Small companies and university groups that build service robots for guiding, fetching or cleaning don't want to develop wheels, navigation and charging first. They need a round mobile robot base, sold as a development platform, to which they bolt their own upper body. It drives itself around offices, clinics and halls with mopped floors, also where crowds hide the walls, and charges itself. People must see from any side that it is on. The upright faces of its front half stay plain, without screws, seams or sensor windows.

The upper body bolts to four M6 threads on a 200 mm square, and needs power, USB, Ethernet and a place in the emergency stop circuit. The existing dock has two sprung plungers, 80 mm apart and 67 mm above the floor, which reach up to 20 mm into the machine and carry 10 A.

| Target | Limit |
|---|---|
| Volume | 200 a year |
| Footprint; height of payload face | 600 x 600 mm; 330 mm |
| Passage in which it turns on the spot | 700 mm |
| Own mass | 40 kg |
| Payload | 50 kg, centre up to 250 mm above its face |
| Speed; normal acceleration | 1.2 m/s; 1 m/s² |
| Ramps, climbed, and held without power | 5 degrees |
| Sills, driven ahead | 10 mm |
| Emergency stop, loaded, level, also if power fails | 0.8 m |
| Obstacles noticed across its full width ahead | from 100 mm high |
| Supply; running time | 25.6 V; 10 h at 60 W |
| Unit cost; tooling in all | EUR 4,500; EUR 10,000 |

The maker is a small robot firm with an assembly hall and a general workshop. Foundries, moulders, sheet-metal and machining shops, printers, extruders, rubber and foam converters, electronics assemblers and finishers are all within reach.

The designer's answer:

**What the floor asks of the wheels**

At the limits I move 40 + 50 = 90 kg. A 5 degree ramp pulls back with 90 x 9.81 x sin 5 = 77 N, rolling takes about 13 N, and 1 m/s² takes 90 N. That is 90 N for steady climbing and 180 N when speeding up on the ramp. At a friction of 0.6, the driven tyres must carry 300 N.

Turning on the spot suggests two driven wheels on the middle line, with casters before and behind. Three omnidirectional wheels would also do it, but they need a third motor and brake for a sideways motion that nobody asks for.

Six wheels on a stiff frame don't all touch an uneven floor. Sprung drive wheels would need the 300 N at all times, and an empty 40 kg base weighs only 392 N, so its casters would barely touch. I choose a rocker on each side instead. It carries the drive wheel and the front caster, and pivots 50 mm ahead of the axle. With the casters trailing, the pivots take 165/215 of the weight and the tyres 75/125 of that, so 46% when empty. The payload's bosses stand 30 mm aft, which shifts the loaded centre by 17 mm and leaves the tyres 148/215 x 75/125, or 41%: 365 N. Grip follows the payload without a spring. Rubber buffers end the travel at -4 and +6.2 degrees.

The rocker also helps at sills. The tyres push 84 mm below the pivot, which takes load off the front casters just as they meet the edge.

**Drive between battery and tyre**

The track is 340 mm and the tyre 165 x 50 mm. Climbing needs 90 x 0.0825 / 2 = 3.7 N m a wheel, and speeding up on the ramp 7.4 N m. At 1.2 m/s the wheel turns at 139 rpm. Only 62 mm lie between the side frame's web and the tyre, too little for an in-line gearmotor beside the battery. A direct-drive motor inside the wheel, rated at 7 N m and 20 N m at peak, needs no reducer. Two give 170 N steadily.

The stator is keyed to a fixed, hollow C45 axle. The magnet ring sits in an aluminium rim on a 6003 and a 6002 bearing, and a lip seal keeps mop water out. The axle has two flats and is clamped under the milled aluminium carrier by two M6 screws. At 5 N m these press with about 8.3 kN, which keeps the 7.9 mm wide flats closed up to 8.3 x 2 x 7.9 / 6 = 22 N m, just above the peak torque. That margin rests on an assumed screw friction and leaves out the wheel's load, 183 N at 64 mm, so larger or tighter screws have to be worked out.

Between carrier and hub sits a spring-applied 5 N m brake. Two hold 2 x 5 / 0.0825 = 121 N without power, against 77 N on the ramp.

**A frame from flat sheet**

At 200 a year and EUR 10,000 for tools, castings for the frame would use up the money. I bolt a box together from laser-cut parts: a 4 mm S355 base plate, two 3 mm channels, two 2 mm bulkheads with shelves for the electronics, and a 4 mm aluminium upper plate. Clinch nuts and tapped holes replace welding, so nothing warps.

Three stainless posts, 88 mm tall, carry a 6 mm aluminium deck plate with four M6 bosses that stand 1 mm proud of the cover, so the payload never rests on plastic. The rear posts stand over the channels. The front one stands on a strip of the upper plate, 55.5 mm wide less a 20.3 mm hole, propped by the bulkhead's tabs about 50 mm to either side. With the payload's centre 30 mm aft, this post takes 33.5/190.5 of its 500 N. I count these 88 N three times for shocks. The payload's centre is 353 mm above the upper plate, so braking down the ramp at 0.19 g adds 500 x 0.19 x 353 / 190.5 = 176 N. Together, 440 N give 440 x 100 / 4 / 94 mm³ = 117 MPa there. 5052-H32 yields near 190 MPa, so the strip stands the shock; fatigue at its hole is still to be calculated. The bulkhead's 2 mm tabs under it bend too: 220 N at each tip, 20 mm from the bend, make 220 x 20 / 17.3 mm³ = 254 MPa, and S235 yields at 235. They must be thicker or braced, and need a load test.

**Seeing through a plain front**

A laser scanner needs a wide, open view. On top it would sit in the payload's place, so I leave a 35 mm slot between drum and deck and put the scanner at the front of it. All three posts fall into its rear blind sector. The front post is hollow and takes the deck's cables, so none crosses the view. A camera in the deck looks at the ceiling, for when people hide the walls.

The scanner misses whatever is lower than the slot. Sonars need windows and a bumper needs a split front, and the brief forbids both. Two 60 GHz radars can look through the wall. At 62 GHz the wavelength in ABS is about 4.84 / 1.64 = 2.95 mm, so a 3 mm wall reflects little, if the paint holds no metal. One radar in the middle would see the full width only from about 130 mm ahead of the drum. Two, turned 20 degrees out, do so from about 70 mm, although their own shortest range is 100 mm.

This settles the covers too. An injection mould for a 500 mm drum breaks the tooling limit. A vacuum-formed drum needs draft and thins as it stretches, which spoils the radar's window. Laser-cut ABS sheet, rolled hot round one form and cemented to flat tops, keeps its 3 mm. The rear 110 degrees of the drum are a screwed door and the deck's wall closes at the rear, so every upright seam lies in the rear half. The tyre is the one rubber part that I mould; its two-part tool is small.

**Energy, stopping and wiring**

Ten hours at 60 W is 600 Wh. Lead-acid at about 35 Wh/kg would weigh 17 kg and push the base past 40 kg. A 25.6 V, 29.4 Ah lithium iron phosphate pack stores 753 Wh in 6 kg.

The stop button and the payload's loops form two channels, each holding one relay. A stop opens both, which cuts the motors and drops the brakes, while the computer stays on. The dock feeds two nickel-plated brass contacts at the rear. A light ring just inside the skirt's lower edge shines on the floor all round and shows that the base is on.

The harness runs in saddles along the side channels. Motor and encoder leads leave through the hollow axles and rise in slack loops, so the rockers can move.

**Building it and getting back in**

Hubs, rockers, bays and upper deck are built separately. The rockers join their side frames, then the base plate, followed by the bulkheads, harness and upper plate. The scanner slides in from the front, the hubs go in from below and the battery from above. Drum, deck plate, deck cover and door close it. Fuses and driver plugs are reached through the door, and a hub comes out downward. Changing the battery means taking off deck and drum; I accept that for a pack that charges in place.

**Check against the brief**

- Size: met. 500 mm wide, 521 mm long with the stop button, payload face at 293 mm. Turning, the button sweeps a 542 mm circle, inside 700 mm.
- Mass: met on estimate, 35 kg; to be weighed.
- Payload: 50 kg, missed on paper by the tabs under the front post; to be tested once these are stiffer. Braking at 1 m/s² on the level is 0.10 g and a brake stop 0.14 g, but braking at 1 m/s² down the ramp comes to 0.19 g. With a payload over the middle and its centre at 250 mm, the rear casters would go light at about 0.17 g, and on the ramp the base would nod onto its buffers. So the bosses stand 30 mm aft: that shifts the common centre by 30 x 50 / 90 = 17 mm, raises the limit to 0.17 x 67 / 50 = 0.23 g and leaves the tyres 365 N. Braking as hard in reverse down the ramp would then lift the front casters, with 14 N m against the 13 N m that hold them down, so there the controller brakes at 0.5 m/s², which from 0.3 m/s takes 0.09 m. The rear cliff sensor sits only 70 mm beyond the rear casters, so a lower speed for backing down ramps must be set. Starting up the ramp just after backing down it would lift them too, with 180 x 0.084 = 15 N m, so the controller also keeps to 0.5 m/s² there until the casters have swung round. Both ways of braking, and this start, are to be tested.
- Speed and acceleration: met, as 150 W at 7 N m means 205 rpm against 139, but for the two cases on the ramp that are held to 0.5 m/s². These miss the target, and the buyer must be asked about them; speeding up there briefly uses more than rated torque.
- Ramp: met, 170 N against 90 N climbing and 121 N against 77 N holding.
- Sills: missed on paper from rest, to be tested with a run-up. From rest against a 10 mm edge, the front casters need a friction of 4/3 x 50/108 = 0.62, above my 0.6, so that start needs larger casters or grippier tyres.
- Emergency stop: 121 N on 90 kg takes 0.54 m, plus about 0.12 m while the brakes fall in. Met on paper, to be tested.
- Low obstacles: missed. Things closer than 0.1 m are not seen, and the radars are not safety-rated; what they see beyond that is still to be tested. Safety-rated ones that open the stop chain, and close it without the reset button once the way is clear, must replace them, and from standstill the base must creep off with a harmless push; their size and price, and that push, have to be worked out.
- Supply and running time: met, 753 / 60 = 12.5 h, without the payload's own draw.
- Payload threads, sockets and stop loops: met, with four M6 on a 200 mm square, USB, Ethernet, and a power socket that carries both loops. Dock: the contacts meet it, 80 mm apart, 67 mm high and 13 mm inside the drum's rear, of 20 allowed; docking by itself is to be tested.
- Plain front: met, the foremost screws sit 32 degrees behind the middle line. Visibility of the light, ceiling navigation (the upper body must leave the camera's view free) and mopped floors: to be tested.
- Cost and tooling: not costed. Sheet parts, bought drives and few moulds serve them; the safety-rated radars and the depth camera count against the unit cost.

Two limits go into the manual. The cliff sensors can't stop it from full speed, so stairs must be on its map and it creeps at 0.3 m/s near them and in reverse. Lost in a crowd it could still fall on someone, so safe driving in crowds is missed: a depth camera looking down through the slot must stop it for drops, seen over 0.66 m ahead of the front casters, and 0.12 m more for every 0.1 s that it takes to see them; its place and price have to be worked out. With a flat battery it must be pushed against its brakes.

The model that follows has neither the safety-rated radars nor the depth camera yet, and six things hold up its release:

1. Brake on the ramp, fully loaded, ahead and in reverse, and start up it after backing down.
2. Choose the radars and measure the push.
3. Place the camera and try it at a mock stair.
4. Stiffen the tabs under the front post and load them.
5. Settle the axle clamp's screws.
6. Choose larger casters or grippier tyres, and try the sill from rest.

design.py (build123d, millimetres) builds the pieces and their assembly, and ends with product, the parts list, where each made piece names the folder of its shop programs. Its other words: bodies: what moves as one, the first standing still; joins: how the copies of a body hold; joints: a tree, each at 0 in the pose drawn; stops: copies that meet at the end of a range; rolls: how it runs on the floor; cables: drawn only; order: each copy with the way it comes from, and how far; show: about six seconds of the product at work; along: threaded on before the wire is fixed; carries: the load of its use; yearly: how many are made in a year; spec: the ratings, loads, sizes and flows of such a product; drives: what moves each axis; tools: tool points with their payload; tolerances: datums, sizes and fits that matter, by piece. Part 1 of 3:

FILE: design.py
"""Round differential-drive base for service robots. Front is -y; the robot's left is +x."""
import math

from build123d import *


def polar(radius, angle):
    return radius * math.cos(math.radians(angle)), radius * math.sin(math.radians(angle))


def four(x, y, about=(0, 0)):
    return [(about[0] + i * x, about[1] + j * y) for i in (1, -1) for j in (1, -1)]


def two(x, about=(0, 0)):
    return [(about[0] + i * x, about[1]) for i in (1, -1)]


SIDES = (1, -1)  # left, right
FRONT, REAR = -1, 1
CLEAR = {3: 3.4, 4: 4.5, 5: 5.5, 6: 6.6, 8: 9}  # ISO 273 clearance holes
BREAK = 0.5  # lead-in chamfer
CLINCH = {4: 5.4, 5: 6.4}  # holes for self-clinching nuts

# Covers
DIAMETER = 500
SKIRT_Z, DRUM_H, SLOT_H, DECK_H = 38, 160, 35, 59
DRUM_TOP = SKIRT_Z + DRUM_H
DECK_Z = DRUM_TOP + SLOT_H
TOP_Z = DECK_Z + DECK_H
SHELL_T, CEMENT = 3, 0.1  # ABS sheet and its bond line
SHELL_R = DIAMETER / 2 - SHELL_T
SEAM_ANGLE = math.degrees(1 / SHELL_R)  # the walls are open strips, wrapped round their tops; a 1 mm seam takes up their length
DOOR_ANGLE = 110  # the rear of the drum comes off for the fuses and plugs
DOOR_STAYS, WALL_STAYS = ([90 + s * a for s in SIDES] for a in (51, 58))  # angles of the brackets for the door and the wall's ends
STAY_W, STAY_L, STAY_FACE_R, STAY_R, STAY_HOLE_Z = 16, 22, SHELL_R - 0.2, 232, 13
LUG_T, LUG_W, LUG_IN, LUG_R, LUG_SLOT = 5, 40, 220, 232, 7  # corner blocks; the slot lets the ABS grow
LUG_ANGLES = range(0, 360, 60)
LUG_HOLES = [polar(LUG_R, a) for a in LUG_ANGLES]
WASHER_T = 0.8  # ISO 7089 M4
TAIL_ROOM = 7  # the deck's plugs pass the drum's top behind the cable post
LUG_ACCESS_D = 11  # the covers' screws lie sunk in their tops
INSERT_D, INSERT_L, INSERT_HOLE_L = 5, 4, 8  # M4 heat-set insert
VENT_W, VENT_H, VENT_Z = 4, 44, 105  # slots beside the rear panel
VENT_ANGLES = [90 + s * a for s in SIDES for a in range(32, 44, 2)]

# Frame
PLATE_T, SHEET_T = 3, 2  # steel, each bent at a radius of its thickness
BASE_Z, BASE_D, BASE_T = 46, 490, 4
BASE_TOP = BASE_Z + BASE_T
EDGE_BREAK = 0.4  # on the base plate, where hands lift it and change the hubs
DISC_D, UPPER_T, DECK_PLATE_T = 484, 4, 6  # aluminium plates
UPPER_TOP = DRUM_TOP - SHELL_T - LUG_T
UPPER_Z = UPPER_TOP - UPPER_T
DECK_PLATE_TOP = TOP_Z - SHELL_T - LUG_T
DECK_PLATE_Z = DECK_PLATE_TOP - DECK_PLATE_T
WEB_X, FLANGE_X, FRAME_Y = 80, 138, 97  # side frame: inner face, flange tip, half length
FRAME_H = UPPER_Z - BASE_TOP
FLANGE_HOLES = four(13, 85, (113, 0))
CHEEK_L, CHEEK_H, CHEEK_Z = 26, 50, 125  # the bulkhead's flanges round the side frames
WEB_HOLES = four(86, 15, (0, CHEEK_Z - BASE_TOP))  # y and height
WEB_WINDOW = (72, 78, 61)  # width, height, middle: the motor's leads rise here
SADDLE_HOLES = two(60, (0, 81.5))
HEAD_ROOM_D, POST_HEAD_ROOM_D = 13, 16  # holes that clear screw heads
PILLAR_H, LONG_PILLAR_H, PILLAR_AF = 30, 40, 7  # the front shelf stands clear of the rockers
SHELF_Z = {FRONT: BASE_TOP + LONG_PILLAR_H, REAR: BASE_TOP + PILLAR_H}
SHELF_TOP = {end: z + SHEET_T for end, z in SHELF_Z.items()}
WALL_Y, SHELF_X, SHELF_Y = 100, 129, 206  # bulkhead
PILLAR_X, PILLAR_Y = 70, 197
CORNER_R = 8

# Posts and payload face
POST_D, POST_R = 27, 127
POST_H = DECK_PLATE_Z - UPPER_TOP
CABLE_POST_AT = (0, -POST_R)
POSTS_AT = [polar(POST_R, a) for a in (30, 150)]
POST_TAP, POST_DRILL = 15, 20  # depth of the M8 holes
SPIGOT_D, SPIGOT_PITCH, SPIGOT_L, POST_BORE, POST_CAP = 20, 1.5, 16, 15, 14
POST_WINDOW = (14, 30, 57)  # width, height, middle: the deck's cables leave here
POST_SLOT = (4, 24, 57)  # the camera's lead leaves here
BOSS_D, BOSS_AF, BOSS_THREAD, BOSS_NUT_H = 20, 17, 12, 6
BOSS_PROUD, BOSS_TAP, BOSS_DRILL = 1, 12, 16  # the payload bears on the bosses, not on the cover
BOSS_H, BOSS_STUD = TOP_Z + BOSS_PROUD - DECK_PLATE_TOP, DECK_PLATE_T + BOSS_NUT_H + 1
PAYLOAD_AT = (0, 30)  # aft of the middle, so that the rear casters stay down when it brakes on a ramp
PAYLOAD_HOLES = four(100, 100, PAYLOAD_AT)  # M6 on a 200 square

# Drive wheel; lengths run outward from the middle of the tyre
TRACK, TYRE_D, TYRE_W, TYRE_SHOULDER = 340, 165, 50, 9
AXLE_Z = TYRE_D / 2
RIM_D, RIM_LIP_D, RIM_BORE, RIM_STEP_D, RIM_HALF = 132, 138, 116, 110, 21
RIM_FLOOR, RIM_BACK, DOME_END, DOME_D, DOME_FOOT_D = 19, 24, 32, 44, 70
INNER_BEARING, OUTER_BEARING = (17, 35, 10), (15, 32, 9)  # 6003 and 6002
WAVE_T, RELIEF_D, RELIEF_END = 1.2, 25, 29.5  # the wave washer presses from 0.5 to 2; the hub's lengths add up to +-0.5 at worst
SEAL_D, SEAL_W, SEAL_SHOULDER_D = 25, 4, 21
COVER_OUT, COVER_SPIGOT, COVER_BOSS_D, COVER_BOSS = -TYRE_W / 2, 2.5, 44, -10.5
SQUARE_AF, SQUARE_D, SQUARE_L, SQUARE_END = 30, 38, 8.5, -34.5  # the cover's boss that drives the brake disc
HUB_HOLES = [polar(62, a) for a in range(0, 360, 60)]
HUB_TAP, HUB_DRILL = 8, 11
STATOR_D, STATOR_IN, STACK_L, COIL_L, STATOR_SLOTS = 105, 68, 26, 34, 27
STATOR_HUB_D, STATOR_HUB, STATOR_WEB = 28, (5, RIM_FLOOR - WAVE_T), (9, 13)
ROTOR_IN, ROTOR_L, MAGNETS = 106, 28, 30
ROTOR_D = RIM_BORE + 0.09  # the shrink fit centres it; a hot rim lets go, so a pin carries the torque
ROTOR_PIN_D, ROTOR_PIN_L, ROTOR_PIN_AT = 4, 10, 11  # ISO 2338, through the rim into a notch of the rotor; the tyre covers it
AXLE_D, AXLE_AF, AXLE_BORE, AXLE_END, COLLAR_D = INNER_BEARING[0], 15, 9, -74, 21
AXLE_SLOT = (6, 13.5, -2.75)  # width, length, middle: the leads' way out
KEY_W, KEY_L, KEY_DEPTH, KEY_AT = 5, 10, 3, 11.5  # DIN 6885 A 5x5x10
CODE_RING_D, CODE_RING_W = 56, 4
READ_HEAD_R, READ_HEAD_SIZE = 24, (22, 12)
READ_HEAD_HOLES = two(7, (0, -READ_HEAD_R))
FIT = 0.05  # play of spigots and of the axle in its slot
SNUG = 0.02  # bond line of the potting, and grip of plugs and bushes
RING_GRIP = 0.01  # interference of the bearings' outer rings, which turn with the wheel
STATOR_SEAT_D = AXLE_D + 0.03  # r6 in the stator's H7 bore
LEADS = ((5, 1.6), (3, -2.6))  # motor and encoder lead: diameter, height over the axle's middle
POTTING_L = 8
RIM_SEAT_D, COVER_SEAT_D = OUTER_BEARING[1] - RING_GRIP, INNER_BEARING[1] - RING_GRIP
JOURNAL_D = OUTER_BEARING[0]

# Brake: spring-applied, between the carrier and the hub
BRAKE_D, BRAKE_BORE, BRAKE_L, BRAKE_MAGNET_L = 84, 44, 17, 8.5
BRAKE_DISC_D, BRAKE_DISC_T, BRAKE_DISC_AT, BRAKE_GAP = 60, 4, 11, 0.1
BRAKE_PCD, BRAKE_ANGLES = 72, range(45, 360, 90)
BRAKE_HOLES = [polar(BRAKE_PCD / 2, a) for a in BRAKE_ANGLES]
BRAKE_PLATE_T, BRAKE_PLATE_D, BRAKE_ARM_W = 8, 36, 12
BRAKE_SLOT = (AXLE_D, AXLE_AF + 0.12)  # it takes the axle's milled flats at their widest

# Suspension: on each side a rocker carries the drive wheel and the front caster, so the tyres bear 46% of the weight when empty and 41% when fully loaded
PIVOT_Y, PIVOT_Z = -50, 84
ROCK = (-4, 6.2)  # degrees between the buffers: the caster rises 10 mm against the wheel, or sinks 16
CARRIER_X, CARRIER_Z, CARRIER_W, CARRIER_H = 106, 72, 24, 28
CARRIER_FRONT, CARRIER_REAR = -96, 60  # the tail reaches across its buffer
PIN_D, PIN_L, PIN_TAP, PIN_DRILL = 12, 42, 12, 16
BUSH_D, BUSH_L, BUSH_FLANGE_D, BUSH_FLANGE_T = 14, 9, 20, 1  # ISO 3547 flanged bush
CLEVIS_X, CLEVIS_Z = WEB_X + PLATE_T, BASE_TOP + PLATE_T
CLEVIS_W, CLEVIS_FLOOR, CLEVIS_CHAMFER = 26, 12, 3  # the pivot block; its chamfer clears the side frame's bend
CLEVIS_GAP = CARRIER_W + 2 * BUSH_FLANGE_T + 0.2
CLEVIS_HOLES = two(8, (CARRIER_X, PIVOT_Y))
BUFFER_D, BUFFER_H, BUFFER_STUD = 20, 12, 10
BUFFERS_AT = [(CLEVIS_HOLES[0][0], y) for y in (-PIVOT_Y, -76)]  # under the carrier's tail and under the caster arm
ARM_T, ARM_ROOT, ARM_WAIST, ARM_PAD = 6, -64, (88, -100), 62
ARM_HOLES = [(CARRIER_X, y) for y in (-70, -88)]
CLAMP_T, CLAMP_L, CLAMP_GAP, CLAMP_TAP, CLAMP_DRILL = 8, 54, 0.5, 14, 17
CLAMP_HOLES = [(0, s * 16) for s in SIDES]
CLAMP_TOP = AXLE_Z - AXLE_AF / 2
CARRIER_FACE = CARRIER_X + CARRIER_W / 2 - TRACK / 2
FLAT_END = CARRIER_FACE + BRAKE_PLATE_T
WHEEL_WELL = (64, 168, 173)  # width, length, middle
HUB_WAYS = ((108, 72, 145), (40, 92, 144))  # notches through which clamp, brake and hub motor come out downward

# Casters
CASTERS_AT = four(95, 145)
REAR_CASTERS_AT, FRONT_CASTERS_AT = CASTERS_AT[::2], CASTERS_AT[1::2]
CASTER_D, CASTER_W, CASTER_TRAIL, FORK_W, FORK_T, FORK_TIP_R = 50, 20, 20, 29, 2.5, 11
CASTER_H, CASTER_PLATE, CASTER_PLATE_T, RACE_D, RACE_Z, CASTER_PIN_D = 69, 60, 2.5, 38, 61, 6
CASTER_HOLES = four(23, 23)
CASTER_WELL_D, CASTER_SWING = 94, 4  # the front wells reach further ahead, where a caster swings as its rocker squeezes the buffer
BRACKET_SPAN, BRACKET_L, BRACKET_W = 90, 140, 64
BRACKET_HOLES = four(61.5, 18)

# Battery
BATTERY, BATTERY_HANDLE = (146, 190, 127), (20, 110, 6)
BATTERY_WAY = (BATTERY[0] + 6, BATTERY[1] + 6)  # it lifts out through the upper plate
PAD_T, FOAM_T = 3, 12  # the lid squeezes the foam by a third
BATTERY_Z = BASE_TOP + SHEET_T + PAD_T
TRAY_H, TRAY_PLAY, TRAY_FLARE = 20, 0.5, 12  # the walls lean out, and catch whatever passes the upper plate
TRAY_HOLES = four(50, 70)
LID, LID_NOTCH = (170, 248), (60, 40)  # the notch clears the cable post
TAB_X, TAB_W, TAB_Y = 50, 26, 115  # the bulkheads' tabs under the upper plate
LID_HOLES = four(TAB_X, TAB_Y)
FOAM_SIZE, FOAM_CORNER = (20, 150), 3
BATTERY_PLUG, BATTERY_PLUG_Z, PLUG_DEPTH = (24, 30, 14), 140, 8  # 2+1+5 poles: discharge, charge and data
WALL_WINDOW = (40, 24)

# Scanner
LIDAR_AT = (0, -175)
LIDAR_TOP, LIDAR_HEAD_D, LIDAR_FOOT_D, LIDAR_EDGE = 227, 36, 40, 2.5
LIDAR_Z = UPPER_Z - PILLAR_H
LIDAR_BODY, LIDAR_BODY_H, LIDAR_HOLE_D = 50, 28, 43
LIDAR_HOLES, LIDAR_PILLARS = four(20, 20), four(35, 17)
LIDAR_PLATE = (86, 54)

# Light ring
RING_D, RING_W, RING_H = 492, 6, 7
RING_FEED_R, RING_FEED_ANGLE = 230, -100
RING_FEED_AT = polar(RING_FEED_R, RING_FEED_ANGLE)
GROMMET_HOLE_D = 9.5
CLIP_T, CLIP_W, CLIP_R = 0.8, 10, 231
CLIP_ANGLES = [22.5 + 45 * k for k in range(8)]

# Rear panel, dock contacts and sockets
PANEL_Y, PANEL_W, PANEL_Z, PANEL_H, PANEL_FLANGE = 212, 230, 149, 66, 24  # outer face, width, window's middle, height
PANEL_HOLES = two(80, (0, 197))
WINDOW_W, WINDOW_H, WINDOW_ANGLE = 200, 62, 48
BEZEL_T, BEZEL_EAR, BEZEL_EAR_T = 2, 11, 3
BEZEL_HOLES = four(108, 22)
BUTTON_D, BUTTON_HOLE_D, BUTTON_DEPTH = 22, 22.3, 32  # IEC 60947-5-1 22 mm mounting hole
BUTTON_THREAD_L, STEM_D, STEM_DEPTH, RING_NUT_H = 10, 19, 20, 5
PANEL_DEVICES = {"main": (-74, 8), "reset": (-32, 13.5), "release": (-32, -16.5), "dock": (0, 13.5), "sonar": (0, -16.5)}  # x and height
MAIN_BLOCK, STOP_BLOCK = (45, 45, 43), (30, 40, 38)  # contact blocks behind the ring nuts
SOCKET_HOLE_D, SOCKET_SCREWS, SOCKET_DEPTH, SOCKET_NOSE = 24, [(-9.5, 12), (9.5, -12)], 34, 7  # D-size panel cut-out
PANEL_SOCKETS_X = (30, 58, 86)  # USB, RJ45, HDMI
BLOCK, BLOCK_Y, BLOCK_CHAMFER = (126, 25, 25), 223, 1.5
BLOCK_HOLES = two(12)
CONTACT_X, CONTACT_W, CONTACT_T, CONTACT_H, CONTACT_LEG = 40, 40, 1.5, 19, 20
CONTACT_HOLES = two(11, (0, 1))
CONTACT_WINDOW = (9.5, 10, 57, 20)  # angle from the rear, angle across, sill, height

# Stop button and payload sockets, both under the deck plate
STOP_Y, STOP_Z = 238, 253  # the mushroom stands 21 proud of the deck's rear
MUSHROOM = [(14, 10), (9, 12), (9, 20), (20, 22), (20, 28), (14, 32), (0, 33)]  # radius and height
STOP_BRACKET, STOP_NOTCH = (36, 44, 34), (32, 37)  # width, height, foot; the notch in the deck's wall
STOP_HOLES = two(10, (0, 216))
DECK_SOCKETS_X, DECK_SOCKETS_Y, DECK_SOCKETS_Z = (-34, 34, 0), -30, 259  # USB, RJ45, power; they lie level and face aft
SOCKET_BRACKET, SOCKET_BRACKET_HOLES = (104, 34, 24), two(40, (0, -45))
PLUG_WAY, PLUG_WAY_AT = (104, 86), (0, 17)  # the payload's plugs lie below this opening
PLUG_LID, PLUG_LID_NOTCH = (132, 98), (24, 16)
PLUG_LID_HOLES = two(59, PLUG_WAY_AT)
POWER_MOUTH, BRIDGE_D, BRIDGE_L = (12, 14, 12), 20, 30  # the bridging plug closes the stop loops if no payload does
DECK_SADDLES_AT = [(-100, 0), (-100, 110)]

# Electronics, each with its place and the places of its plugs
EAR_T = 2.5  # mounting ears of bought units
BOARD_T, STANDOFF_D, STANDOFF_L = 1.6, 4.2, 10
BOARD_Z = {end: z + STANDOFF_L for end, z in SHELF_Z.items()}
POWER_BOARD, POWER_BOARD_AT = (124, 94), (-63, 155)  # its fuses stand along the outer edge, behind the door
POWER_BOARD_HOLES = four(58, 43) + [(-34, -19), (51, -17)]
POWER_PLUGS = {"battery": (-41, 8), "driver": (40, -4), "deck": (-44, -27), "dock": (-44, 34), "charge": (-26, 34), "computer": (-49, -41),
               "scanner": (-38, -41), "right brake": (-27, -41), "link": (-5, -41), "stop": (21, -41), "left brake": (46, -41),
               "logic": (56, 28), "release": (56, 13), "reset": (56, 0)}
CONTROLLER, CONTROLLER_AT = (84, 64), (-72, -150)
CONTROLLER_HOLES = four(38, 28)
CONTROLLER_PLUGS = {"link": (-16, 25), "can": (10, 25), "imu": (25, 25), "light": (-29, -25), "computer": (28, -25),
                    **{f"{name} cliff": (11.5 * k - 18, -25) for k, name in enumerate(("right", "rear", "front", "left"))}}
UNIT_DEPTH, UNIT_H, UNIT_PORT_H, UNIT_ROW, FIN_PITCH = 80, 27, 6, 28, 7  # housings of computer and driver
COMPUTER_L, COMPUTER_AT, DATA_PLUG = 128, (60, -149), (15, 9, 32)  # its plugs stand beside the scanner plate
COMPUTER_PORTS = {name: (17 * (k % 4) - 6, UNIT_ROW * (1 - k // 4)) for k, name in enumerate(
    ("deck lan", "deck usb", "rear usb", "rear hdmi", "power", "camera", "rear lan", "radio", "scanner", "controller", "antenna 2", "antenna 1"))}
DRIVER_L, DRIVER_AT = 120, (64, 149)
DRIVER_PORTS = {name: (19 * (k % 5) - 38, UNIT_ROW * (2 * (k // 5) - 1)) for k, name in enumerate(
    ("right encoder", "right motor", "battery", "left motor", "left encoder", "power", "logic", "can", "resistor"))}
RESISTOR, RESISTOR_AT = (50, 16, 16), (175, 98)  # the base plate is its heat sink
COMPUTER_HOLES = four(COMPUTER_L / 2 - 5, 34)  # in the corners: the left caster arm rises behind the front screw
DRIVER_HOLES = four(DRIVER_L / 2 - 5, 24)
IMU, IMU_AT = (36, 36, 12), (-140, -140)
RADIO, RADIO_AT = (46, 36, 18), (140, -140)
CAMERA, CAMERA_AT, LENS_D = (30, 30, 26), (0, -205), 14  # looks at the ceiling
CLIFF = (30, 16, 20)
CLIFFS = {"front": (220, -90), "left": (220, -35), "right": (220, -145), "rear": (195, 90)}  # radius and angle, left and right ahead of the drive wheels
CLIFFS_AT = {name: polar(*place) for name, place in CLIFFS.items()}
ANTENNAS_AT = two(146, (0, -174))
ANTENNA_STUD, THIN_NUT_H = 8, 3.2

# Two radars watch the way ahead below the scan plane. The drum wall is their radome: one wavelength of ABS, with no metal in its paint
RADAR, RADAR_Z, RADAR_GAP = (44, 44, 14), 140, 10  # width, height, depth; its middle; air between it and the wall
RADAR_ANGLES = [-90 + s * 20 for s in SIDES]
RADAR_R = SHELL_R - RADAR_GAP - RADAR[2]
RADAR_HOLES, RADAR_TAP, RADAR_PILOT_D = two(15), 6, 10  # in its back
RADAR_PLUG, RADAR_PORTS = (12, 7, 8), {"in": -9, "out": 9}  # keyed CAN sockets with their plugs, underneath
RADAR_BRACKET, RADAR_FOOT, RADAR_FOOT_HOLES = (46, 58), (32, 22), two(8, (0, -14))
RADAR_TAB, RADAR_TAB_HOLE_D = (5, 3), 5.8  # two tabs in the upper plate aim each bracket
RADAR_TABS = two((RADAR_BRACKET[0] - RADAR_TAB[0]) / 2, (0, -SHEET_T / 2))

ON_BASE = (Align.CENTER, Align.CENTER, Align.MIN)
HANGING = (Align.CENTER, Align.CENTER, Align.MAX)


def shifted(points, by):
    return [(x + by[0], y + by[1]) for x, y in points]


def both_sides(points):
    return [(s * x, s * y) for s in SIDES for x, y in points]


def mirrored(points):
    return [(s * x, y) for s in SIDES for x, y in points]


def ears(size, at=(0, 0), angle=0):
    return shifted([polar(s * (size[0] / 2 + 5), angle) for s in SIDES], at)


def at_radars(points):
    """Points given across and ahead of a radar's back, for both radars."""
    return [tuple(Vector(x, y + RADAR_R).rotate(Axis.Z, angle - 90))[:2] for angle in RADAR_ANGLES for x, y in points]


def holes(points, d):
    """Round holes in the open sketch."""
    with Locations(*points):
        Circle(d / 2, mode=Mode.SUBTRACT)


def half_section(points):
    """The (radius, z) outline of a turned piece."""
    with BuildSketch(Plane.XZ) as section:
        Polygon(*points, align=None)
    return section.sketch


def annulus(outer, inner, z=0):
    with BuildSketch(Plane.XY.offset(z)) as ring:
        Circle(outer / 2)
        Circle(inner / 2, mode=Mode.SUBTRACT)
    return ring.sketch


def folded(plane, path, t):
    """Section of a sheet whose middle follows the path, bent at an inner radius of t."""
    path = [Vector(p) for p in path]
    lefts = [(b - a).normalized().rotate(Axis.Z, 90) for a, b in zip(path, path[1:])]
    offsets = [lefts[0], *((a + b) / (1 + a.dot(b)) for a, b in zip(lefts, lefts[1:])), lefts[-1]]
    with BuildSketch(plane) as section:
        Polygon(*[p + o * t / 2 for p, o in zip(path, offsets)], *[p - o * t / 2 for p, o in zip(path, offsets)][::-1], align=None)
        for corner, offset, a, b in zip(path[1:], offsets[1:], lefts, lefts[1:]):
            inward = offset * math.copysign(t / 2, a.cross(b).Z)
            fillet(section.vertices().sort_by_distance(corner + inward)[0], t)
            fillet(section.vertices().sort_by_distance(corner - inward)[0], 2 * t)
    return section.sketch


def wall_section(angle, across, z, height, t=SHELL_T):
    """Section of a rolled wall, or of an opening in it; it is revolved through the angle across."""
    with BuildSketch(Plane.XZ.rotated((0, 0, angle - across / 2))) as section:
        with Locations((SHELL_R + SHELL_T / 2, z)):
            Rectangle(t, height, align=(Align.CENTER, Align.MIN))
    return section.sketch


def drilled(d, depth, z, way):
    """Half section of a blind hole with its drill point, from z toward way."""
    return half_section([(0, z), (d / 2, z), (d / 2, z + way * depth), (0, z + way * (depth + 0.3 * d))])


# Rolled walls: middle angle, angle across, height, openings (angle, angle across, sill, height), screw holes (angle, height)
STAY_LOW, STAY_HIGH = BASE_TOP + STAY_HOLE_Z - SKIRT_Z, UPPER_Z - STAY_HOLE_Z - SKIRT_Z
DRUM_WALL = (-90, 360 - DOOR_ANGLE - 2 * SEAM_ANGLE, DRUM_H, [], [(a, STAY_LOW) for a in WALL_STAYS])
DOOR = (90, DOOR_ANGLE, DRUM_H,
        [(90, WINDOW_ANGLE, PANEL_Z - WINDOW_H / 2 - SKIRT_Z, WINDOW_H),
         *[(90 + s * CONTACT_WINDOW[0], CONTACT_WINDOW[1], CONTACT_WINDOW[2] - SKIRT_Z, CONTACT_WINDOW[3]) for s in SIDES],
         *[(a, math.degrees(VENT_W / SHELL_R), VENT_Z - SKIRT_Z, VENT_H) for a in VENT_ANGLES]],
        [(a, z) for z in (STAY_LOW, STAY_HIGH) for a in DOOR_STAYS])
DECK_WALL = (-90, 360 - SEAM_ANGLE, DECK_H, [(90, math.degrees(STOP_NOTCH[0] / SHELL_R), 0, STOP_NOTCH[1])], [])
LOW_STAYS_AT, HIGH_STAYS_AT = ([polar(STAY_R, a) for a in angles] for angles in (WALL_STAYS + DOOR_STAYS, DOOR_STAYS))
SHELF_PILLARS = {end: two(PILLAR_X, (0, end * PILLAR_Y)) for end in (FRONT, REAR)}
BRACKET_SCREWS_AT = [p for at in REAR_CASTERS_AT for p in shifted(BRACKET_HOLES, at)]
CLIFF_SCREWS_AT = [p for name, (_, angle) in CLIFFS.items() for p in ears(CLIFF, CLIFFS_AT[name], angle + 90)]
UNIT_SCREWS_AT = {FRONT: shifted(COMPUTER_HOLES, COMPUTER_AT), REAR: shifted(DRIVER_HOLES, DRIVER_AT)}
BOARD_HOLES = {FRONT: shifted(CONTROLLER_HOLES, CONTROLLER_AT), REAR: shifted(POWER_BOARD_HOLES, POWER_BOARD_AT)}


# ---------------------------------------------------------------- covers

def rolled(middle, sweep, height, openings, screws):
    with BuildPart() as wall:
        revolve(wall_section(middle, sweep, 0, height), Axis.Z, sweep)
        for angle, across, z, high in openings:
            revolve(wall_section(angle, across, z, high, 2 * SHELL_T), Axis.Z, across, mode=Mode.SUBTRACT)
        for angle, z in screws:
            with Locations(Rot(0, 0, angle) * Pos(SHELL_R, 0, z)):
                Cylinder(CLEAR[5] / 2, 4 * SHELL_T, rotation=(0, 90, 0), mode=Mode.SUBTRACT)
    return wall.part


def make_drum_wall():
    return rolled(*DRUM_WALL)


def make_service_door():
    return rolled(*DOOR)


def make_deck_wall():
    return rolled(*DECK_WALL)


def make_drum_top():
    with BuildPart() as top:
        with BuildSketch():
            Circle(SHELL_R - CEMENT)
            holes(POSTS_AT, POST_D + 2)
            behind = Vector(CABLE_POST_AT) + (0, TAIL_ROOM)
            SlotCenterPoint((behind + LIDAR_AT) / 2, behind, LIDAR_HOLE_D, mode=Mode.SUBTRACT)
            holes(LUG_HOLES, LUG_ACCESS_D)
        extrude(amount=SHELL_T)
    return top.part


def make_deck_top():
    with BuildPart() as top:
        with BuildSketch():
            Circle(SHELL_R - CEMENT)
            holes(PAYLOAD_HOLES, BOSS_D + 2)
            holes([CAMERA_AT], LENS_D + 2)
            holes(LUG_HOLES, LUG_ACCESS_D)
            with Locations(PLUG_WAY_AT):
                RectangleRounded(PLUG_LID[0] + 2, PLUG_LID[1] + 2, CORNER_R + 1, mode=Mode.SUBTRACT)
        extrude(amount=SHELL_T)
    return top.part


def make_cover_lug():
    with BuildPart() as lug:
        with BuildSketch():
            Circle(SHELL_R - CEMENT)
            with Locations((LUG_IN, 0)):
                Rectangle(LUG_W, LUG_W, align=(Align.MIN, Align.CENTER), mode=Mode.INTERSECT)
            with Locations((LUG_R, 0)):
                SlotOverall(LUG_SLOT, CLEAR[4], mode=Mode.SUBTRACT)
        extrude(amount=LUG_T)
    return lug.part


def make_plug_lid():
    with BuildPart() as lid:
        with BuildSketch():
            RectangleRounded(*PLUG_LID, CORNER_R)
            with Locations((0, PLUG_LID[1] / 2)):
                RectangleRounded(PLUG_LID_NOTCH[0], 2 * PLUG_LID_NOTCH[1], 5, mode=Mode.SUBTRACT)
            holes(shifted(PLUG_LID_HOLES, (0, -PLUG_WAY_AT[1])), CLEAR[4])
        extrude(amount=LUG_T)
    return lid.part


def make_shell_bracket():
    t, face = SHEET_T, STAY_FACE_R - STAY_R
    with BuildPart() as bracket:
        extrude(folded(Plane.XZ, [(face - STAY_L, t / 2), (face - t / 2, t / 2), (face - t / 2, STAY_L)], t), STAY_W / 2, both=True)
        Hole(CLEAR[4] / 2)
        with Locations((face, 0, STAY_HOLE_Z)):
            Cylinder(CLINCH[4] / 2, 4 * t, rotation=(0, 90, 0), mode=Mode.SUBTRACT)
    return bracket.part


# ---------------------------------------------------------------- frame

# Holes that no screw head covers from below
OPEN_HOLES = {3: CLIFF_SCREWS_AT + ears(RESISTOR, RESISTOR_AT), 4: LOW_STAYS_AT, HEAD_ROOM_D: mirrored(BUFFERS_AT), LENS_D: list(CLIFFS_AT.values())}


def base_plate_blank():
    with BuildPart() as plate:
        with BuildSketch():
            Circle(BASE_D / 2)
            for width, length, middle in (WHEEL_WELL, *HUB_WAYS):
                with Locations(*two(middle)):
                    RectangleRounded(width, length, CORNER_R, mode=Mode.SUBTRACT)
            holes(REAR_CASTERS_AT, CASTER_WELL_D)
            with Locations(*shifted(FRONT_CASTERS_AT, (0, -CASTER_SWING / 2))):
                SlotCenterToCenter(CASTER_SWING, CASTER_WELL_D, rotation=90, mode=Mode.SUBTRACT)
            holes(mirrored(BUFFERS_AT), HEAD_ROOM_D)
            holes(CLIFFS_AT.values(), LENS_D)
            holes([RING_FEED_AT], GROMMET_HOLE_D)
            holes(both_sides(FLANGE_HOLES) + TRAY_HOLES + BRACKET_SCREWS_AT, CLEAR[5])
            holes(SHELF_PILLARS[FRONT] + SHELF_PILLARS[REAR] + shifted(BLOCK_HOLES, (0, BLOCK_Y)), CLEAR[4])
            holes(ANTENNAS_AT + mirrored(CLEVIS_HOLES), CLEAR[6])
            holes(LOW_STAYS_AT, 4)  # tapped
            holes([polar(CLIP_R, a) for a in CLIP_ANGLES] + CLIFF_SCREWS_AT + ears(RESISTOR, RESISTOR_AT), 3)  # tapped
        extrude(amount=BASE_T)
    return plate.part


def make_base_plate():
    with BuildPart() as plate:
        add(base_plate_blank())
        rims = [w for face in plate.faces().filter_by(Plane.XY) for w in face.wires() if w.length > CASTER_WELL_D]
        chamfer([edge for rim in rims for edge in rim.edges()], EDGE_BREAK)
        for d, points in OPEN_HOLES.items():
            with Locations(*below(points, 0)):
                CounterSinkHole(d / 2, d / 2 + EDGE_BREAK, counter_sink_angle=90)
    return plate.part


def make_side_frame():
    """A channel that goes in on either side: it has the rocker's holes at both ends."""
    web, low, high = WEB_X + PLATE_T / 2, PLATE_T / 2, FRAME_H - PLATE_T / 2
    with BuildPart() as frame:
        extrude(folded(Plane.XZ, [(FLANGE_X, low), (web, low), (web, high), (FLANGE_X, high)], PLATE_T), FRAME_Y, both=True)
        fillet(frame.edges().filter_by(Axis.Z).group_by(Axis.X)[-1], 4)
        with Locations(*FLANGE_HOLES):
            Hole(CLINCH[5] / 2)
        with Locations((*POSTS_AT[0], FRAME_H), (POSTS_AT[0][0], -POSTS_AT[0][1], FRAME_H)):
            Hole(POST_HEAD_ROOM_D / 2, PLATE_T)
        with BuildSketch():
            with Locations(*[(x, s * y) for x, y in CLEVIS_HOLES + BUFFERS_AT[1:] for s in SIDES]):
                Circle(CLEAR[6] / 2)
            for width, length, middle in HUB_WAYS:
                with Locations((middle, 0)):
                    RectangleRounded(width, length, CORNER_R)
        extrude(amount=PLATE_T, mode=Mode.SUBTRACT)
        with BuildSketch(Plane.YZ.offset(WEB_X)):
            for points, d in ((WEB_HOLES, CLINCH[5]), (SADDLE_HOLES, 3), (two(PIVOT_Y, (0, PIVOT_Z - BASE_TOP)), CLEAR[6])):
                with Locations(*points):
                    Circle(d / 2)
            with Locations((0, WEB_WINDOW[2])):
                RectangleRounded(*WEB_WINDOW[:2], CORNER_R)
        extrude(amount=PLATE_T, mode=Mode.SUBTRACT)
    return frame.part


def bulkhead(end):
    """Wall across the frame, with a shelf for electronics, two cheeks and two tabs that prop the upper plate."""
    t, shelf = SHEET_T, SHELF_Z[end]
    wall, cheek, tab = end * (WALL_Y + t / 2), WEB_X + PLATE_T + t / 2, UPPER_Z - shelf - t / 2
    wall_x, wall_top, shelf_y = cheek - 1.5 * t, tab - 1.5 * t, WALL_Y + 2 * t
    with BuildPart() as part:
        extrude(folded(Plane.YZ, [(end * SHELF_Y, t / 2), (wall, t / 2), (wall, wall_top)], t), wall_x, both=True)
        with BuildSketch():
            with Locations((0, end * (shelf_y + t + SHELF_Y) / 2)):
                RectangleRounded(2 * SHELF_X, SHELF_Y - shelf_y - t, CORNER_R)
        extrude(amount=t)
        path = [(cheek, wall - end * CHEEK_L), (cheek, wall), (-cheek, wall), (-cheek, wall - end * CHEEK_L)]
        extrude(folded(Plane.XY.offset(CHEEK_Z - shelf), path, t), CHEEK_H / 2, both=True)
        for s in SIDES:
            path = [(wall, wall_top - t), (wall, tab), (end * LID[1] / 2, tab)]
            extrude(folded(Plane.YZ.offset(s * TAB_X), path, t), TAB_W / 2, both=True)
        with BuildSketch(Plane.YZ):
            with Locations(*shifted(WEB_HOLES, (0, BASE_TOP - shelf))):
                Circle(CLEAR[5] / 2)
        extrude(amount=SHELF_X, both=True, mode=Mode.SUBTRACT)
        with BuildSketch():
            for points, d in ((SHELF_PILLARS[end], CLEAR[4]), (BOARD_HOLES[end], STANDOFF_D), (UNIT_SCREWS_AT[end], CLINCH[4])):
                with Locations(*points):
                    Circle(d / 2)
        extrude(amount=t, mode=Mode.SUBTRACT)
        with Locations(*[(x, y, tab) for x, y in two(TAB_X, (0, end * TAB_Y))]):
            Cylinder(CLINCH[4] / 2, t, mode=Mode.SUBTRACT)
        with BuildSketch(Plane.XZ.offset(-wall)):
            with Locations((0, BATTERY_PLUG_Z - shelf)):
                RectangleRounded(*WALL_WINDOW, 6)
        extrude(amount=t, both=True, mode=Mode.SUBTRACT)
    return part.part


def make_front_bulkhead():
    return bulkhead(FRONT)


def make_rear_bulkhead():
    return bulkhead(REAR)


def make_caster_bracket():
    leg, low, high = (BRACKET_SPAN + PLATE_T) / 2, PLATE_T / 2, CASTER_H - BASE_TOP + PLATE_T / 2
    path = [(-BRACKET_L / 2, low), (-leg, low), (-leg, high), (leg, high), (leg, low), (BRACKET_L / 2, low)]
    with BuildPart() as bracket:
        extrude(folded(Plane.XZ, path, PLATE_T), BRACKET_W / 2, both=True)
        corners = bracket.edges().filter_by(Axis.Z).group_by(Axis.X)
        fillet(corners[0] + corners[-1], 4)
        with BuildSketch():
            with Locations(*BRACKET_HOLES, *CASTER_HOLES):
                Circle(CLINCH[5] / 2)
        extrude(amount=high + PLATE_T, mode=Mode.SUBTRACT)
    return bracket.part


def make_battery_tray():
    t = SHEET_T
    x, y = (size / 2 + TRAY_PLAY + t / 2 for size in BATTERY[:2])
    lean, bend = (TRAY_H - t / 2) * math.tan(math.radians(TRAY_FLARE)), 1.5 * t * math.tan(math.radians(45 - TRAY_FLARE / 2))
    with BuildPart() as tray:
        Box(2 * (x - bend), 2 * (y - bend), t, align=ON_BASE)
        for plane, across, along in ((Plane.XZ, x, y), (Plane.YZ, y, x)):
            path = [(-across - lean, TRAY_H), (-across, t / 2), (across, t / 2), (across + lean, TRAY_H)]
            extrude(folded(plane, path, t), along - 4 * t, both=True)
        with Locations(*TRAY_HOLES):
            Hole(CLINCH[5] / 2)
    return tray.part


def make_battery_pad():
    with BuildPart() as pad:
        with BuildSketch():
            RectangleRounded(BATTERY[0] - 6, BATTERY[1] - 6, CORNER_R)
            holes(TRAY_HOLES, HEAD_ROOM_D)
        extrude(amount=PAD_T)
    return pad.part


def make_battery_lid():
    with BuildPart() as lid:
        with BuildSketch():
            RectangleRounded(*LID, CORNER_R)
            with Locations(*[(0, end * LID[1] / 2) for end in (FRONT, REAR)]):
                RectangleRounded(*LID_NOTCH, CORNER_R, mode=Mode.SUBTRACT)
            holes(LID_HOLES, CLEAR[4])
        extrude(amount=SHEET_T)
    return lid.part


def make_lid_pad():
    with BuildPart() as pad:
        with BuildSketch():
            RectangleRounded(*FOAM_SIZE, FOAM_CORNER)
        extrude(amount=FOAM_T)
    return pad.part


def make_upper_plate():
    with BuildPart() as plate:
        with BuildSketch():
            Circle(DISC_D / 2)
            RectangleRounded(*BATTERY_WAY, CORNER_R, mode=Mode.SUBTRACT)
            SlotCenterPoint((0, -DISC_D / 2), LIDAR_AT, LIDAR_HOLE_D, mode=Mode.SUBTRACT)  # the scanner slides in from the front
            holes([CABLE_POST_AT], SPIGOT_D + 0.3)
            holes(POSTS_AT, CLEAR[8])
            holes(both_sides(FLANGE_HOLES), CLEAR[5])
            holes(shifted(LIDAR_PILLARS, LIDAR_AT) + PANEL_HOLES + LID_HOLES + at_radars(RADAR_FOOT_HOLES), CLEAR[4])
            holes(at_radars(RADAR_TABS), RADAR_TAB_HOLE_D)
            holes(LUG_HOLES + HIGH_STAYS_AT, 4)  # tapped
            holes(ears(IMU, IMU_AT) + ears(RADIO, RADIO_AT), 3)  # tapped
        extrude(amount=UPPER_T)
    return plate.part


def make_scanner_plate():
    with BuildPart() as plate:
        with BuildSketch():
            RectangleRounded(*LIDAR_PLATE, CORNER_R)
            holes(LIDAR_PILLARS, CLEAR[4])
            holes(LIDAR_HOLES, CLEAR[3])
        extrude(amount=UPPER_T)
    return plate.part


def make_radar_bracket():
    """Angle under the upper plate, with its foot inward. It stands about the middle of the radar's back."""
    t, top, (width, height), (foot_w, foot_l) = SHEET_T, UPPER_Z - RADAR_Z, RADAR_BRACKET, RADAR_FOOT
    with BuildPart() as bracket:
        with BuildSketch(Plane.XZ) as web:
            with Locations((0, top - height)):
                Rectangle(width, height + RADAR_TAB[1], align=(Align.CENTER, Align.MIN))
            fillet(web.vertices().group_by(Axis.Y)[0], 4)
            with Locations((0, top)):
                RectangleRounded(width - 2 * RADAR_TAB[0], 6 * t, t / 2, mode=Mode.SUBTRACT)  # leaves the tabs, and relieves the bend
            chamfer(web.vertices().group_by(Axis.Y)[-1], 2 * BREAK)
            holes(RADAR_HOLES, CLEAR[3])
            holes([(0, 0)], RADAR_PILOT_D + 0.3)
        extrude(amount=t)
        extrude(folded(Plane.YZ, [(-t / 2, top - 4 * t), (-t / 2, top - t / 2), (-foot_l, top - t / 2)], t), foot_w / 2, both=True)
        with Locations(*[(x, y, top) for x, y in RADAR_FOOT_HOLES]):
            Hole(CLINCH[4] / 2, t)
    return bracket.part


def make_deck_plate():
    with BuildPart() as plate:
        with BuildSketch():
            Circle(DISC_D / 2)
            holes([CABLE_POST_AT, *POSTS_AT], CLEAR[8])
            with Locations(PLUG_WAY_AT):
                RectangleRounded(*PLUG_WAY, CORNER_R, mode=Mode.SUBTRACT)
            holes([CAMERA_AT], LENS_D + 1)
            holes(STOP_HOLES + SOCKET_BRACKET_HOLES, CLEAR[4])
            holes(LUG_HOLES + PLUG_LID_HOLES, 4)  # tapped
            holes(PAYLOAD_HOLES, BOSS_THREAD + 0.5)
            holes(ears(CAMERA, CAMERA_AT) + DECK_SADDLES_AT, 3)  # tapped
        extrude(amount=DECK_PLATE_T)
    return plate.part


def deck_bracket(size, t, y, z, face_holes, screws, screw_d):
    """Angle under the deck plate, with its foot forward. It stands about its aft face, at the height z of what it carries."""
    (width, height, foot), top = size, DECK_PLATE_Z - z
    with BuildPart() as bracket:
        extrude(folded(Plane.YZ, [(-t / 2, top - height), (-t / 2, top - t / 2), (-foot, top - t / 2)], t), width / 2, both=True)
        with BuildSketch(Plane.XZ):
            for points, d in face_holes:
                with Locations(*points):
                    Circle(d / 2)
        extrude(amount=t, mode=Mode.SUBTRACT)
        with Locations(*[(u, v - y, top) for u, v in screws]):
            Hole(screw_d / 2, t)
    return bracket.part


def make_stop_bracket():
    return deck_bracket(STOP_BRACKET, PLATE_T, STOP_Y, STOP_Z, [([(0, 0)], BUTTON_HOLE_D)], STOP_HOLES, 4)  # tapped


def make_socket_bracket():
    face_holes = [([(x, 0) for x in DECK_SOCKETS_X], SOCKET_HOLE_D), ([(x + v, u) for x in DECK_SOCKETS_X for u, v in SOCKET_SCREWS], 3)]  # tapped
    return deck_bracket(SOCKET_BRACKET, SHEET_T, DECK_SOCKETS_Y, DECK_SOCKETS_Z, face_holes, SOCKET_BRACKET_HOLES, CLINCH[4])


def make_post():
    with BuildPart() as post:
        Cylinder(POST_D / 2, POST_H, align=ON_BASE)
        chamfer(post.edges().filter_by(GeomType.CIRCLE), BREAK)
        for z, way in ((0, 1), (POST_H, -1)):
            revolve(drilled(8, POST_TAP, z, way), Axis.Z, mode=Mode.SUBTRACT)
            revolve(drilled(6.8, POST_DRILL, z, way), Axis.Z, mode=Mode.SUBTRACT)
    return post.part


def make_cable_post():
    r, s = POST_D / 2, SPIGOT_D / 2
    with BuildPart() as post:
        revolve(half_section([(0, -SPIGOT_L), (s - 1, -SPIGOT_L), (s, 1 - SPIGOT_L), (s, 0), (r - BREAK, 0), (r, BREAK),
                              (r, POST_H - BREAK), (r - BREAK, POST_H), (0, POST_H)]), Axis.Z)
        with Locations((0, 0, -SPIGOT_L)):
            Cylinder(POST_BORE / 2, SPIGOT_L + POST_H - POST_CAP, align=ON_BASE, mode=Mode.SUBTRACT)
        with Locations((0, 0, POST_H)):
            Hole(8 / 2, POST_CAP)  # tapped
        with BuildSketch(Plane.XZ):
            with Locations((0, POST_WINDOW[2])):
                RectangleRounded(*POST_WINDOW[:2], 4.5)
        extrude(amount=-r, mode=Mode.SUBTRACT)
        with BuildSketch(Plane.XZ):
            with Locations((0, POST_SLOT[2])):
                SlotOverall(POST_SLOT[1], POST_SLOT[0], rotation=90)
        extrude(amount=r, mode=Mode.SUBTRACT)
    return post.part


def make_payload_boss():
    r, s = BOSS_D / 2, BOSS_THREAD / 2
    with BuildPart() as boss:
        revolve(half_section([(0, -BOSS_STUD), (s - BREAK, -BOSS_STUD), (s, BREAK - BOSS_STUD), (s, 0), (r, 0),
                              (r, BOSS_H - BREAK), (r - BREAK, BOSS_H), (0, BOSS_H)]), Axis.Z)
        revolve(drilled(6, BOSS_TAP, BOSS_H, -1), Axis.Z, mode=Mode.SUBTRACT)
        revolve(drilled(5, BOSS_DRILL, BOSS_H, -1), Axis.Z, mode=Mode.SUBTRACT)
        with Locations(*[(x, y, BOSS_H) for x, y in two(BOSS_AF / 2 + 2)]):
            Box(4, BOSS_D, BOSS_H - SHELL_T, align=HANGING, mode=Mode.SUBTRACT)  # spanner flats
    return boss.part


def make_ring_clip():
    t, leg = CLIP_T, RING_D / 2 - RING_W - CLIP_T / 2 - 0.1 - CLIP_R
    with BuildPart() as clip:
        extrude(folded(Plane.XZ, [(-5, -t / 2), (leg, -t / 2), (leg, -RING_H - t / 2), (leg + RING_W + t / 2, -RING_H - t / 2)], t), CLIP_W / 2, both=True)
        Hole(CLEAR[3] / 2)
    return clip.part


def make_rear_panel():
    """Stands about its outer face, in the middle of the window."""
    t, top = PLATE_T, UPPER_Z - PANEL_Z
    with BuildPart() as panel:
        with BuildSketch(Plane.XZ):
            with Locations((0, WINDOW_H / 2)):
                RectangleRounded(PANEL_W, PANEL_H, 4, align=(Align.CENTER, Align.MAX))
        extrude(amount=t)
        extrude(folded(Plane.YZ, [(-t / 2, 0), (-t / 2, top - t / 2), (-PANEL_FLANGE, top - t / 2)], t), WINDOW_W / 2, both=True)
        with BuildSketch(Plane.XZ):
            for points, d in ((PANEL_DEVICES.values(), BUTTON_HOLE_D), ([(x, 0) for x in PANEL_SOCKETS_X], SOCKET_HOLE_D),
                              ([(x - u, v) for x in PANEL_SOCKETS_X for u, v in SOCKET_SCREWS] + BEZEL_HOLES, 3)):
                with Locations(*points):
                    Circle(d / 2)
        extrude(amount=t, mode=Mode.SUBTRACT)
        with Locations(*[(x, y - PANEL_Y, top) for x, y in PANEL_HOLES]):
            Hole(CLINCH[4] / 2, t)
    return panel.part

def make_rear_bezel():
    """Closes the recess between the rear panel and the drum."""
    with BuildPart() as bezel:
        with BuildSketch(Plane.XZ):
            RectangleRounded(WINDOW_W + 2 * (BEZEL_T + BEZEL_EAR), WINDOW_H + 2 * BEZEL_T, 4)
            holes(BEZEL_HOLES, CLEAR[3])
        extrude(amount=-BEZEL_EAR_T)
        with BuildSketch(Plane.XZ):
            RectangleRounded(WINDOW_W + 2 * BEZEL_T, WINDOW_H + 2 * BEZEL_T, 4)
        extrude(amount=PANEL_Y - SHELL_R)
        with BuildSketch(Plane.XZ):
            RectangleRounded(WINDOW_W, WINDOW_H, 2)
        extrude(amount=PANEL_Y - SHELL_R, mode=Mode.SUBTRACT)
        with Locations((0, -PANEL_Y, 0)):
            Cylinder(SHELL_R - 1, 2 * WINDOW_H, mode=Mode.INTERSECT)
    return bezel.part


def make_contact_block():
    with BuildPart() as block:
        Box(*BLOCK, align=ON_BASE)
        chamfer(block.edges().filter_by(Axis.X).group_by(Axis.Z)[-1], BLOCK_CHAMFER)
        with Locations(*BLOCK_HOLES):
            Hole(INSERT_D / 2, INSERT_HOLE_L)
        with Locations(*[(x, y, BLOCK[2]) for at in two(CONTACT_X) for x, y in shifted(CONTACT_HOLES, at)]):
            Hole(INSERT_D / 2, INSERT_HOLE_L)
    return block.part


def make_charging_contact():
    t, face = CONTACT_T, (BLOCK[1] + CONTACT_T) / 2
    with BuildPart() as contact:
        extrude(folded(Plane.YZ, [(face - CONTACT_LEG, t / 2), (face, t / 2), (face, t - CONTACT_H)], t), CONTACT_W / 2, both=True)
        with Locations(*CONTACT_HOLES):
            Hole(CLEAR[4] / 2)
    return contact.part


def board(size, mounting):
    with BuildPart() as laminate:
        with BuildSketch():
            RectangleRounded(*size, 3)
            holes(mounting, 3.2)
        extrude(amount=BOARD_T)
    return laminate.part


def make_power_board():
    return board(POWER_BOARD, POWER_BOARD_HOLES)


def make_controller_board():
    return board(CONTROLLER, CONTROLLER_HOLES)


# ---------------------------------------------------------------- suspension

def make_wheel_carrier():
    """The rocker's beam; it stands on its underside, below the axle."""
    clamp_floor, seat = CLAMP_TOP + CLAMP_GAP - CARRIER_Z, AXLE_Z + AXLE_AF / 2 - CARRIER_Z
    from_front = (Align.CENTER, Align.MIN, Align.MIN)
    with BuildPart() as carrier:
        with Locations((0, CARRIER_FRONT, 0)):
            Box(CARRIER_W, CARRIER_REAR - CARRIER_FRONT, CARRIER_H, align=from_front)
            Box(CARRIER_W, ARM_ROOT + 1 - CARRIER_FRONT, CASTER_H + ARM_T - CARRIER_Z, align=from_front, mode=Mode.SUBTRACT)
        Box(CARRIER_W, CLAMP_L + 2, clamp_floor, align=ON_BASE, mode=Mode.SUBTRACT)
        Box(CARRIER_W, AXLE_D, seat, align=ON_BASE, mode=Mode.SUBTRACT)
        chamfer(carrier.edges().filter_by(Axis.X).sort_by_distance((0, 0, clamp_floor))[:2], 2 * BREAK)
        with Locations((0, PIVOT_Y, PIVOT_Z - CARRIER_Z)):
            Cylinder(BUSH_D / 2, CARRIER_W, rotation=(0, 90, 0), mode=Mode.SUBTRACT)
        chamfer(carrier.edges().filter_by(GeomType.CIRCLE), BREAK)
        with Locations(*shifted(ARM_HOLES, (-CARRIER_X, 0))):
            Hole(CLEAR[6] / 2)
        with Locations(*[(x, y, clamp_floor) for x, y in CLAMP_HOLES]):
            Cylinder(6 / 2, CLAMP_TAP, align=ON_BASE, mode=Mode.SUBTRACT)  # tapped
            Cylinder(5 / 2, CLAMP_DRILL, align=ON_BASE, mode=Mode.SUBTRACT)
    return carrier.part


def make_axle_clamp():
    with BuildPart() as clamp:
        with BuildSketch():
            RectangleRounded(CARRIER_W, CLAMP_L, 3)
            holes(CLAMP_HOLES, CLEAR[6])
        extrude(amount=CLAMP_T)
    return clamp.part


def make_caster_arm():
    """Stands about the caster's swivel; it is turned over for the right side."""
    back, pad = [-v for v in FRONT_CASTERS_AT[0]], ARM_PAD / 2
    root = shifted([ARM_WAIST, *two(CARRIER_W / 2, (CARRIER_X, ARM_ROOT))[::-1]], back)
    with BuildPart() as arm:
        with BuildSketch() as outline:
            Polygon((pad, pad), *root[::-1], (-pad, pad), (-pad, -pad), (pad, -pad), align=None)
            fillet(outline.vertices(), 4)
            holes(CASTER_HOLES, 5)  # tapped
            holes(shifted(ARM_HOLES, back), 6)  # tapped
        extrude(amount=ARM_T)
    return arm.part


def make_pivot_block():
    """A clevis that stands in the corner of the side frame, below the pivot."""
    axis = PIVOT_Z - CLEVIS_Z
    with BuildPart() as block:
        with BuildSketch(Plane.YZ):
            Rectangle(CLEVIS_W, axis, align=(Align.CENTER, Align.MIN))
            with Locations((0, axis)):
                Circle(CLEVIS_W / 2)
        extrude(amount=PIN_L)
        chamfer(block.edges().filter_by(Axis.Y).sort_by(Axis.X)[0], CLEVIS_CHAMFER)
        with Locations(Location((PIN_L, 0, axis), (0, 90, 0))):
            CounterSinkHole(PIN_D / 2, PIN_D / 2 + BREAK, counter_sink_angle=90)
        with Locations((CARRIER_X - CLEVIS_X, 0, CLEVIS_FLOOR)):
            Box(CLEVIS_GAP, CLEVIS_W, 2 * axis, align=ON_BASE, mode=Mode.SUBTRACT)
        with Locations(*shifted(CLEVIS_HOLES, (-CLEVIS_X, -PIVOT_Y))):
            Hole(6 / 2)  # tapped
    return block.part


def make_pivot_pin():
    """One thread draws it against the side frame; the other takes a puller."""
    with BuildPart() as pin:
        Cylinder(PIN_D / 2, PIN_L, align=ON_BASE)
        chamfer(pin.edges().filter_by(GeomType.CIRCLE), BREAK)
        for z, way in ((0, 1), (PIN_L, -1)):
            revolve(drilled(6, PIN_TAP, z, way), Axis.Z, mode=Mode.SUBTRACT)
            revolve(drilled(5, PIN_DRILL, z, way), Axis.Z, mode=Mode.SUBTRACT)
    return pin.part


# ---------------------------------------------------------------- wheel hub, about z with y up

AXLE_TIP, AXLE_STEP, COVER_SHOULDER = RIM_FLOOR + OUTER_BEARING[2], STATOR_HUB[1] - 0.5, COVER_BOSS - INNER_BEARING[2]
AXLE_INBOARD = [((AXLE_D - FIT) / 2 - BREAK, AXLE_END), ((AXLE_D - FIT) / 2, AXLE_END + BREAK), ((AXLE_D - FIT) / 2, FLAT_END),
                (AXLE_D / 2, FLAT_END + BREAK), (AXLE_D / 2, COVER_BOSS), (COLLAR_D / 2, COVER_BOSS)]
AXLE_OUTBOARD = [(JOURNAL_D / 2 - BREAK, AXLE_TIP), (JOURNAL_D / 2, AXLE_TIP - BREAK), (JOURNAL_D / 2, AXLE_STEP),
                 (STATOR_SEAT_D / 2 - 0.3, AXLE_STEP), (STATOR_SEAT_D / 2, AXLE_STEP - 0.3), (STATOR_SEAT_D / 2, STATOR_HUB[0]), (COLLAR_D / 2, STATOR_HUB[0])]
AXLE_BORE_L = 2 - AXLE_END
RIM_OUTSIDE = [(RIM_D / 2 - 1, -RIM_HALF), (RIM_D / 2, 1 - RIM_HALF), (RIM_D / 2, RIM_HALF), (RIM_LIP_D / 2, RIM_HALF)]
RIM_DOME = [(DOME_D / 2, DOME_END), (DOME_FOOT_D / 2, RIM_BACK), (RIM_LIP_D / 2 - BREAK, RIM_BACK), (RIM_LIP_D / 2, RIM_BACK - BREAK)]
RIM_INSIDE = [(RIM_BORE / 2 + BREAK, -RIM_HALF), (RIM_BORE / 2, BREAK - RIM_HALF), (RIM_BORE / 2, ROTOR_L / 2), (RIM_STEP_D / 2, ROTOR_L / 2),
              (RIM_STEP_D / 2, RIM_FLOOR), (RIM_SEAT_D / 2 + BREAK, RIM_FLOOR), (RIM_SEAT_D / 2, RIM_FLOOR + BREAK),
              (RIM_SEAT_D / 2, AXLE_TIP), (RELIEF_D / 2, AXLE_TIP)]
COVER_OUTSIDE = [(COVER_BOSS_D / 2 - BREAK, COVER_BOSS), (COVER_BOSS_D / 2, COVER_BOSS - BREAK), (COVER_BOSS_D / 2, COVER_BOSS - CODE_RING_W),
                 (COVER_BOSS_D / 2 + 2, COVER_BOSS - CODE_RING_W), (COVER_BOSS_D / 2 + 6, COVER_SPIGOT - RIM_HALF),
                 ((RIM_BORE - FIT) / 2 - BREAK, COVER_SPIGOT - RIM_HALF), ((RIM_BORE - FIT) / 2, COVER_SPIGOT - RIM_HALF - BREAK),
                 ((RIM_BORE - FIT) / 2, -RIM_HALF), (RIM_LIP_D / 2, -RIM_HALF)]
COVER_INSIDE = [(COVER_SEAT_D / 2 + BREAK, COVER_BOSS), (COVER_SEAT_D / 2, COVER_BOSS - BREAK), (COVER_SEAT_D / 2, COVER_SHOULDER),
                (RELIEF_D / 2, COVER_SHOULDER), (RELIEF_D / 2, COVER_SHOULDER - 1), (SEAL_SHOULDER_D / 2, COVER_SHOULDER - 1)]
SEAL_SEAT = [(SEAL_D / 2 + BREAK, SQUARE_END), (SEAL_D / 2, SQUARE_END + BREAK), (SEAL_D / 2, SQUARE_END + SEAL_W), (SEAL_SHOULDER_D / 2, SQUARE_END + SEAL_W)]
COVER_BACK = [(SQUARE_D / 2 - 1, SQUARE_END), (SQUARE_D / 2, SQUARE_END + 1), (SQUARE_D / 2, COVER_OUT),
              (RIM_LIP_D / 2 - BREAK, COVER_OUT), (RIM_LIP_D / 2, COVER_OUT + BREAK)]


def make_axle():
    with BuildPart() as axle:
        revolve(half_section([(0, AXLE_END), *AXLE_INBOARD, *AXLE_OUTBOARD[::-1], (0, AXLE_TIP)]), Axis.Z)
        revolve(drilled(AXLE_BORE, AXLE_BORE_L, AXLE_END, 1), Axis.Z, mode=Mode.SUBTRACT)
        with Locations(*[(0, s * (AXLE_AF / 2 + 2), FLAT_END) for s in SIDES]):
            Box(AXLE_D, 4, FLAT_END - AXLE_END, align=HANGING, mode=Mode.SUBTRACT)
        with BuildSketch(Plane.XZ):
            with Locations((0, AXLE_SLOT[2])):
                SlotOverall(AXLE_SLOT[1], AXLE_SLOT[0], rotation=90)
        extrude(amount=COLLAR_D, both=True, mode=Mode.SUBTRACT)
        with BuildSketch(Plane.XZ.offset(KEY_DEPTH - AXLE_D / 2)):
            with Locations((0, KEY_AT)):
                SlotOverall(KEY_L, KEY_W, rotation=90)
        extrude(amount=-KEY_W, mode=Mode.SUBTRACT)
    return axle.part


def make_rim():
    with BuildPart() as rim:
        revolve(half_section([*RIM_OUTSIDE, *RIM_DOME[::-1], (0, DOME_END), (0, RELIEF_END), (RELIEF_D / 2, RELIEF_END), *RIM_INSIDE[::-1]]), Axis.Z)
        with Locations(*[(x, y, -RIM_HALF) for x, y in HUB_HOLES]):
            Cylinder(4 / 2, HUB_TAP, align=ON_BASE, mode=Mode.SUBTRACT)  # tapped
            Cylinder(3.3 / 2, HUB_DRILL, align=ON_BASE, mode=Mode.SUBTRACT)
        with Locations(Location((0, RIM_D / 2, ROTOR_PIN_AT), (-90, 0, 0))):
            Hole(ROTOR_PIN_D / 2, ROTOR_PIN_L)  # reamed
    return rim.part
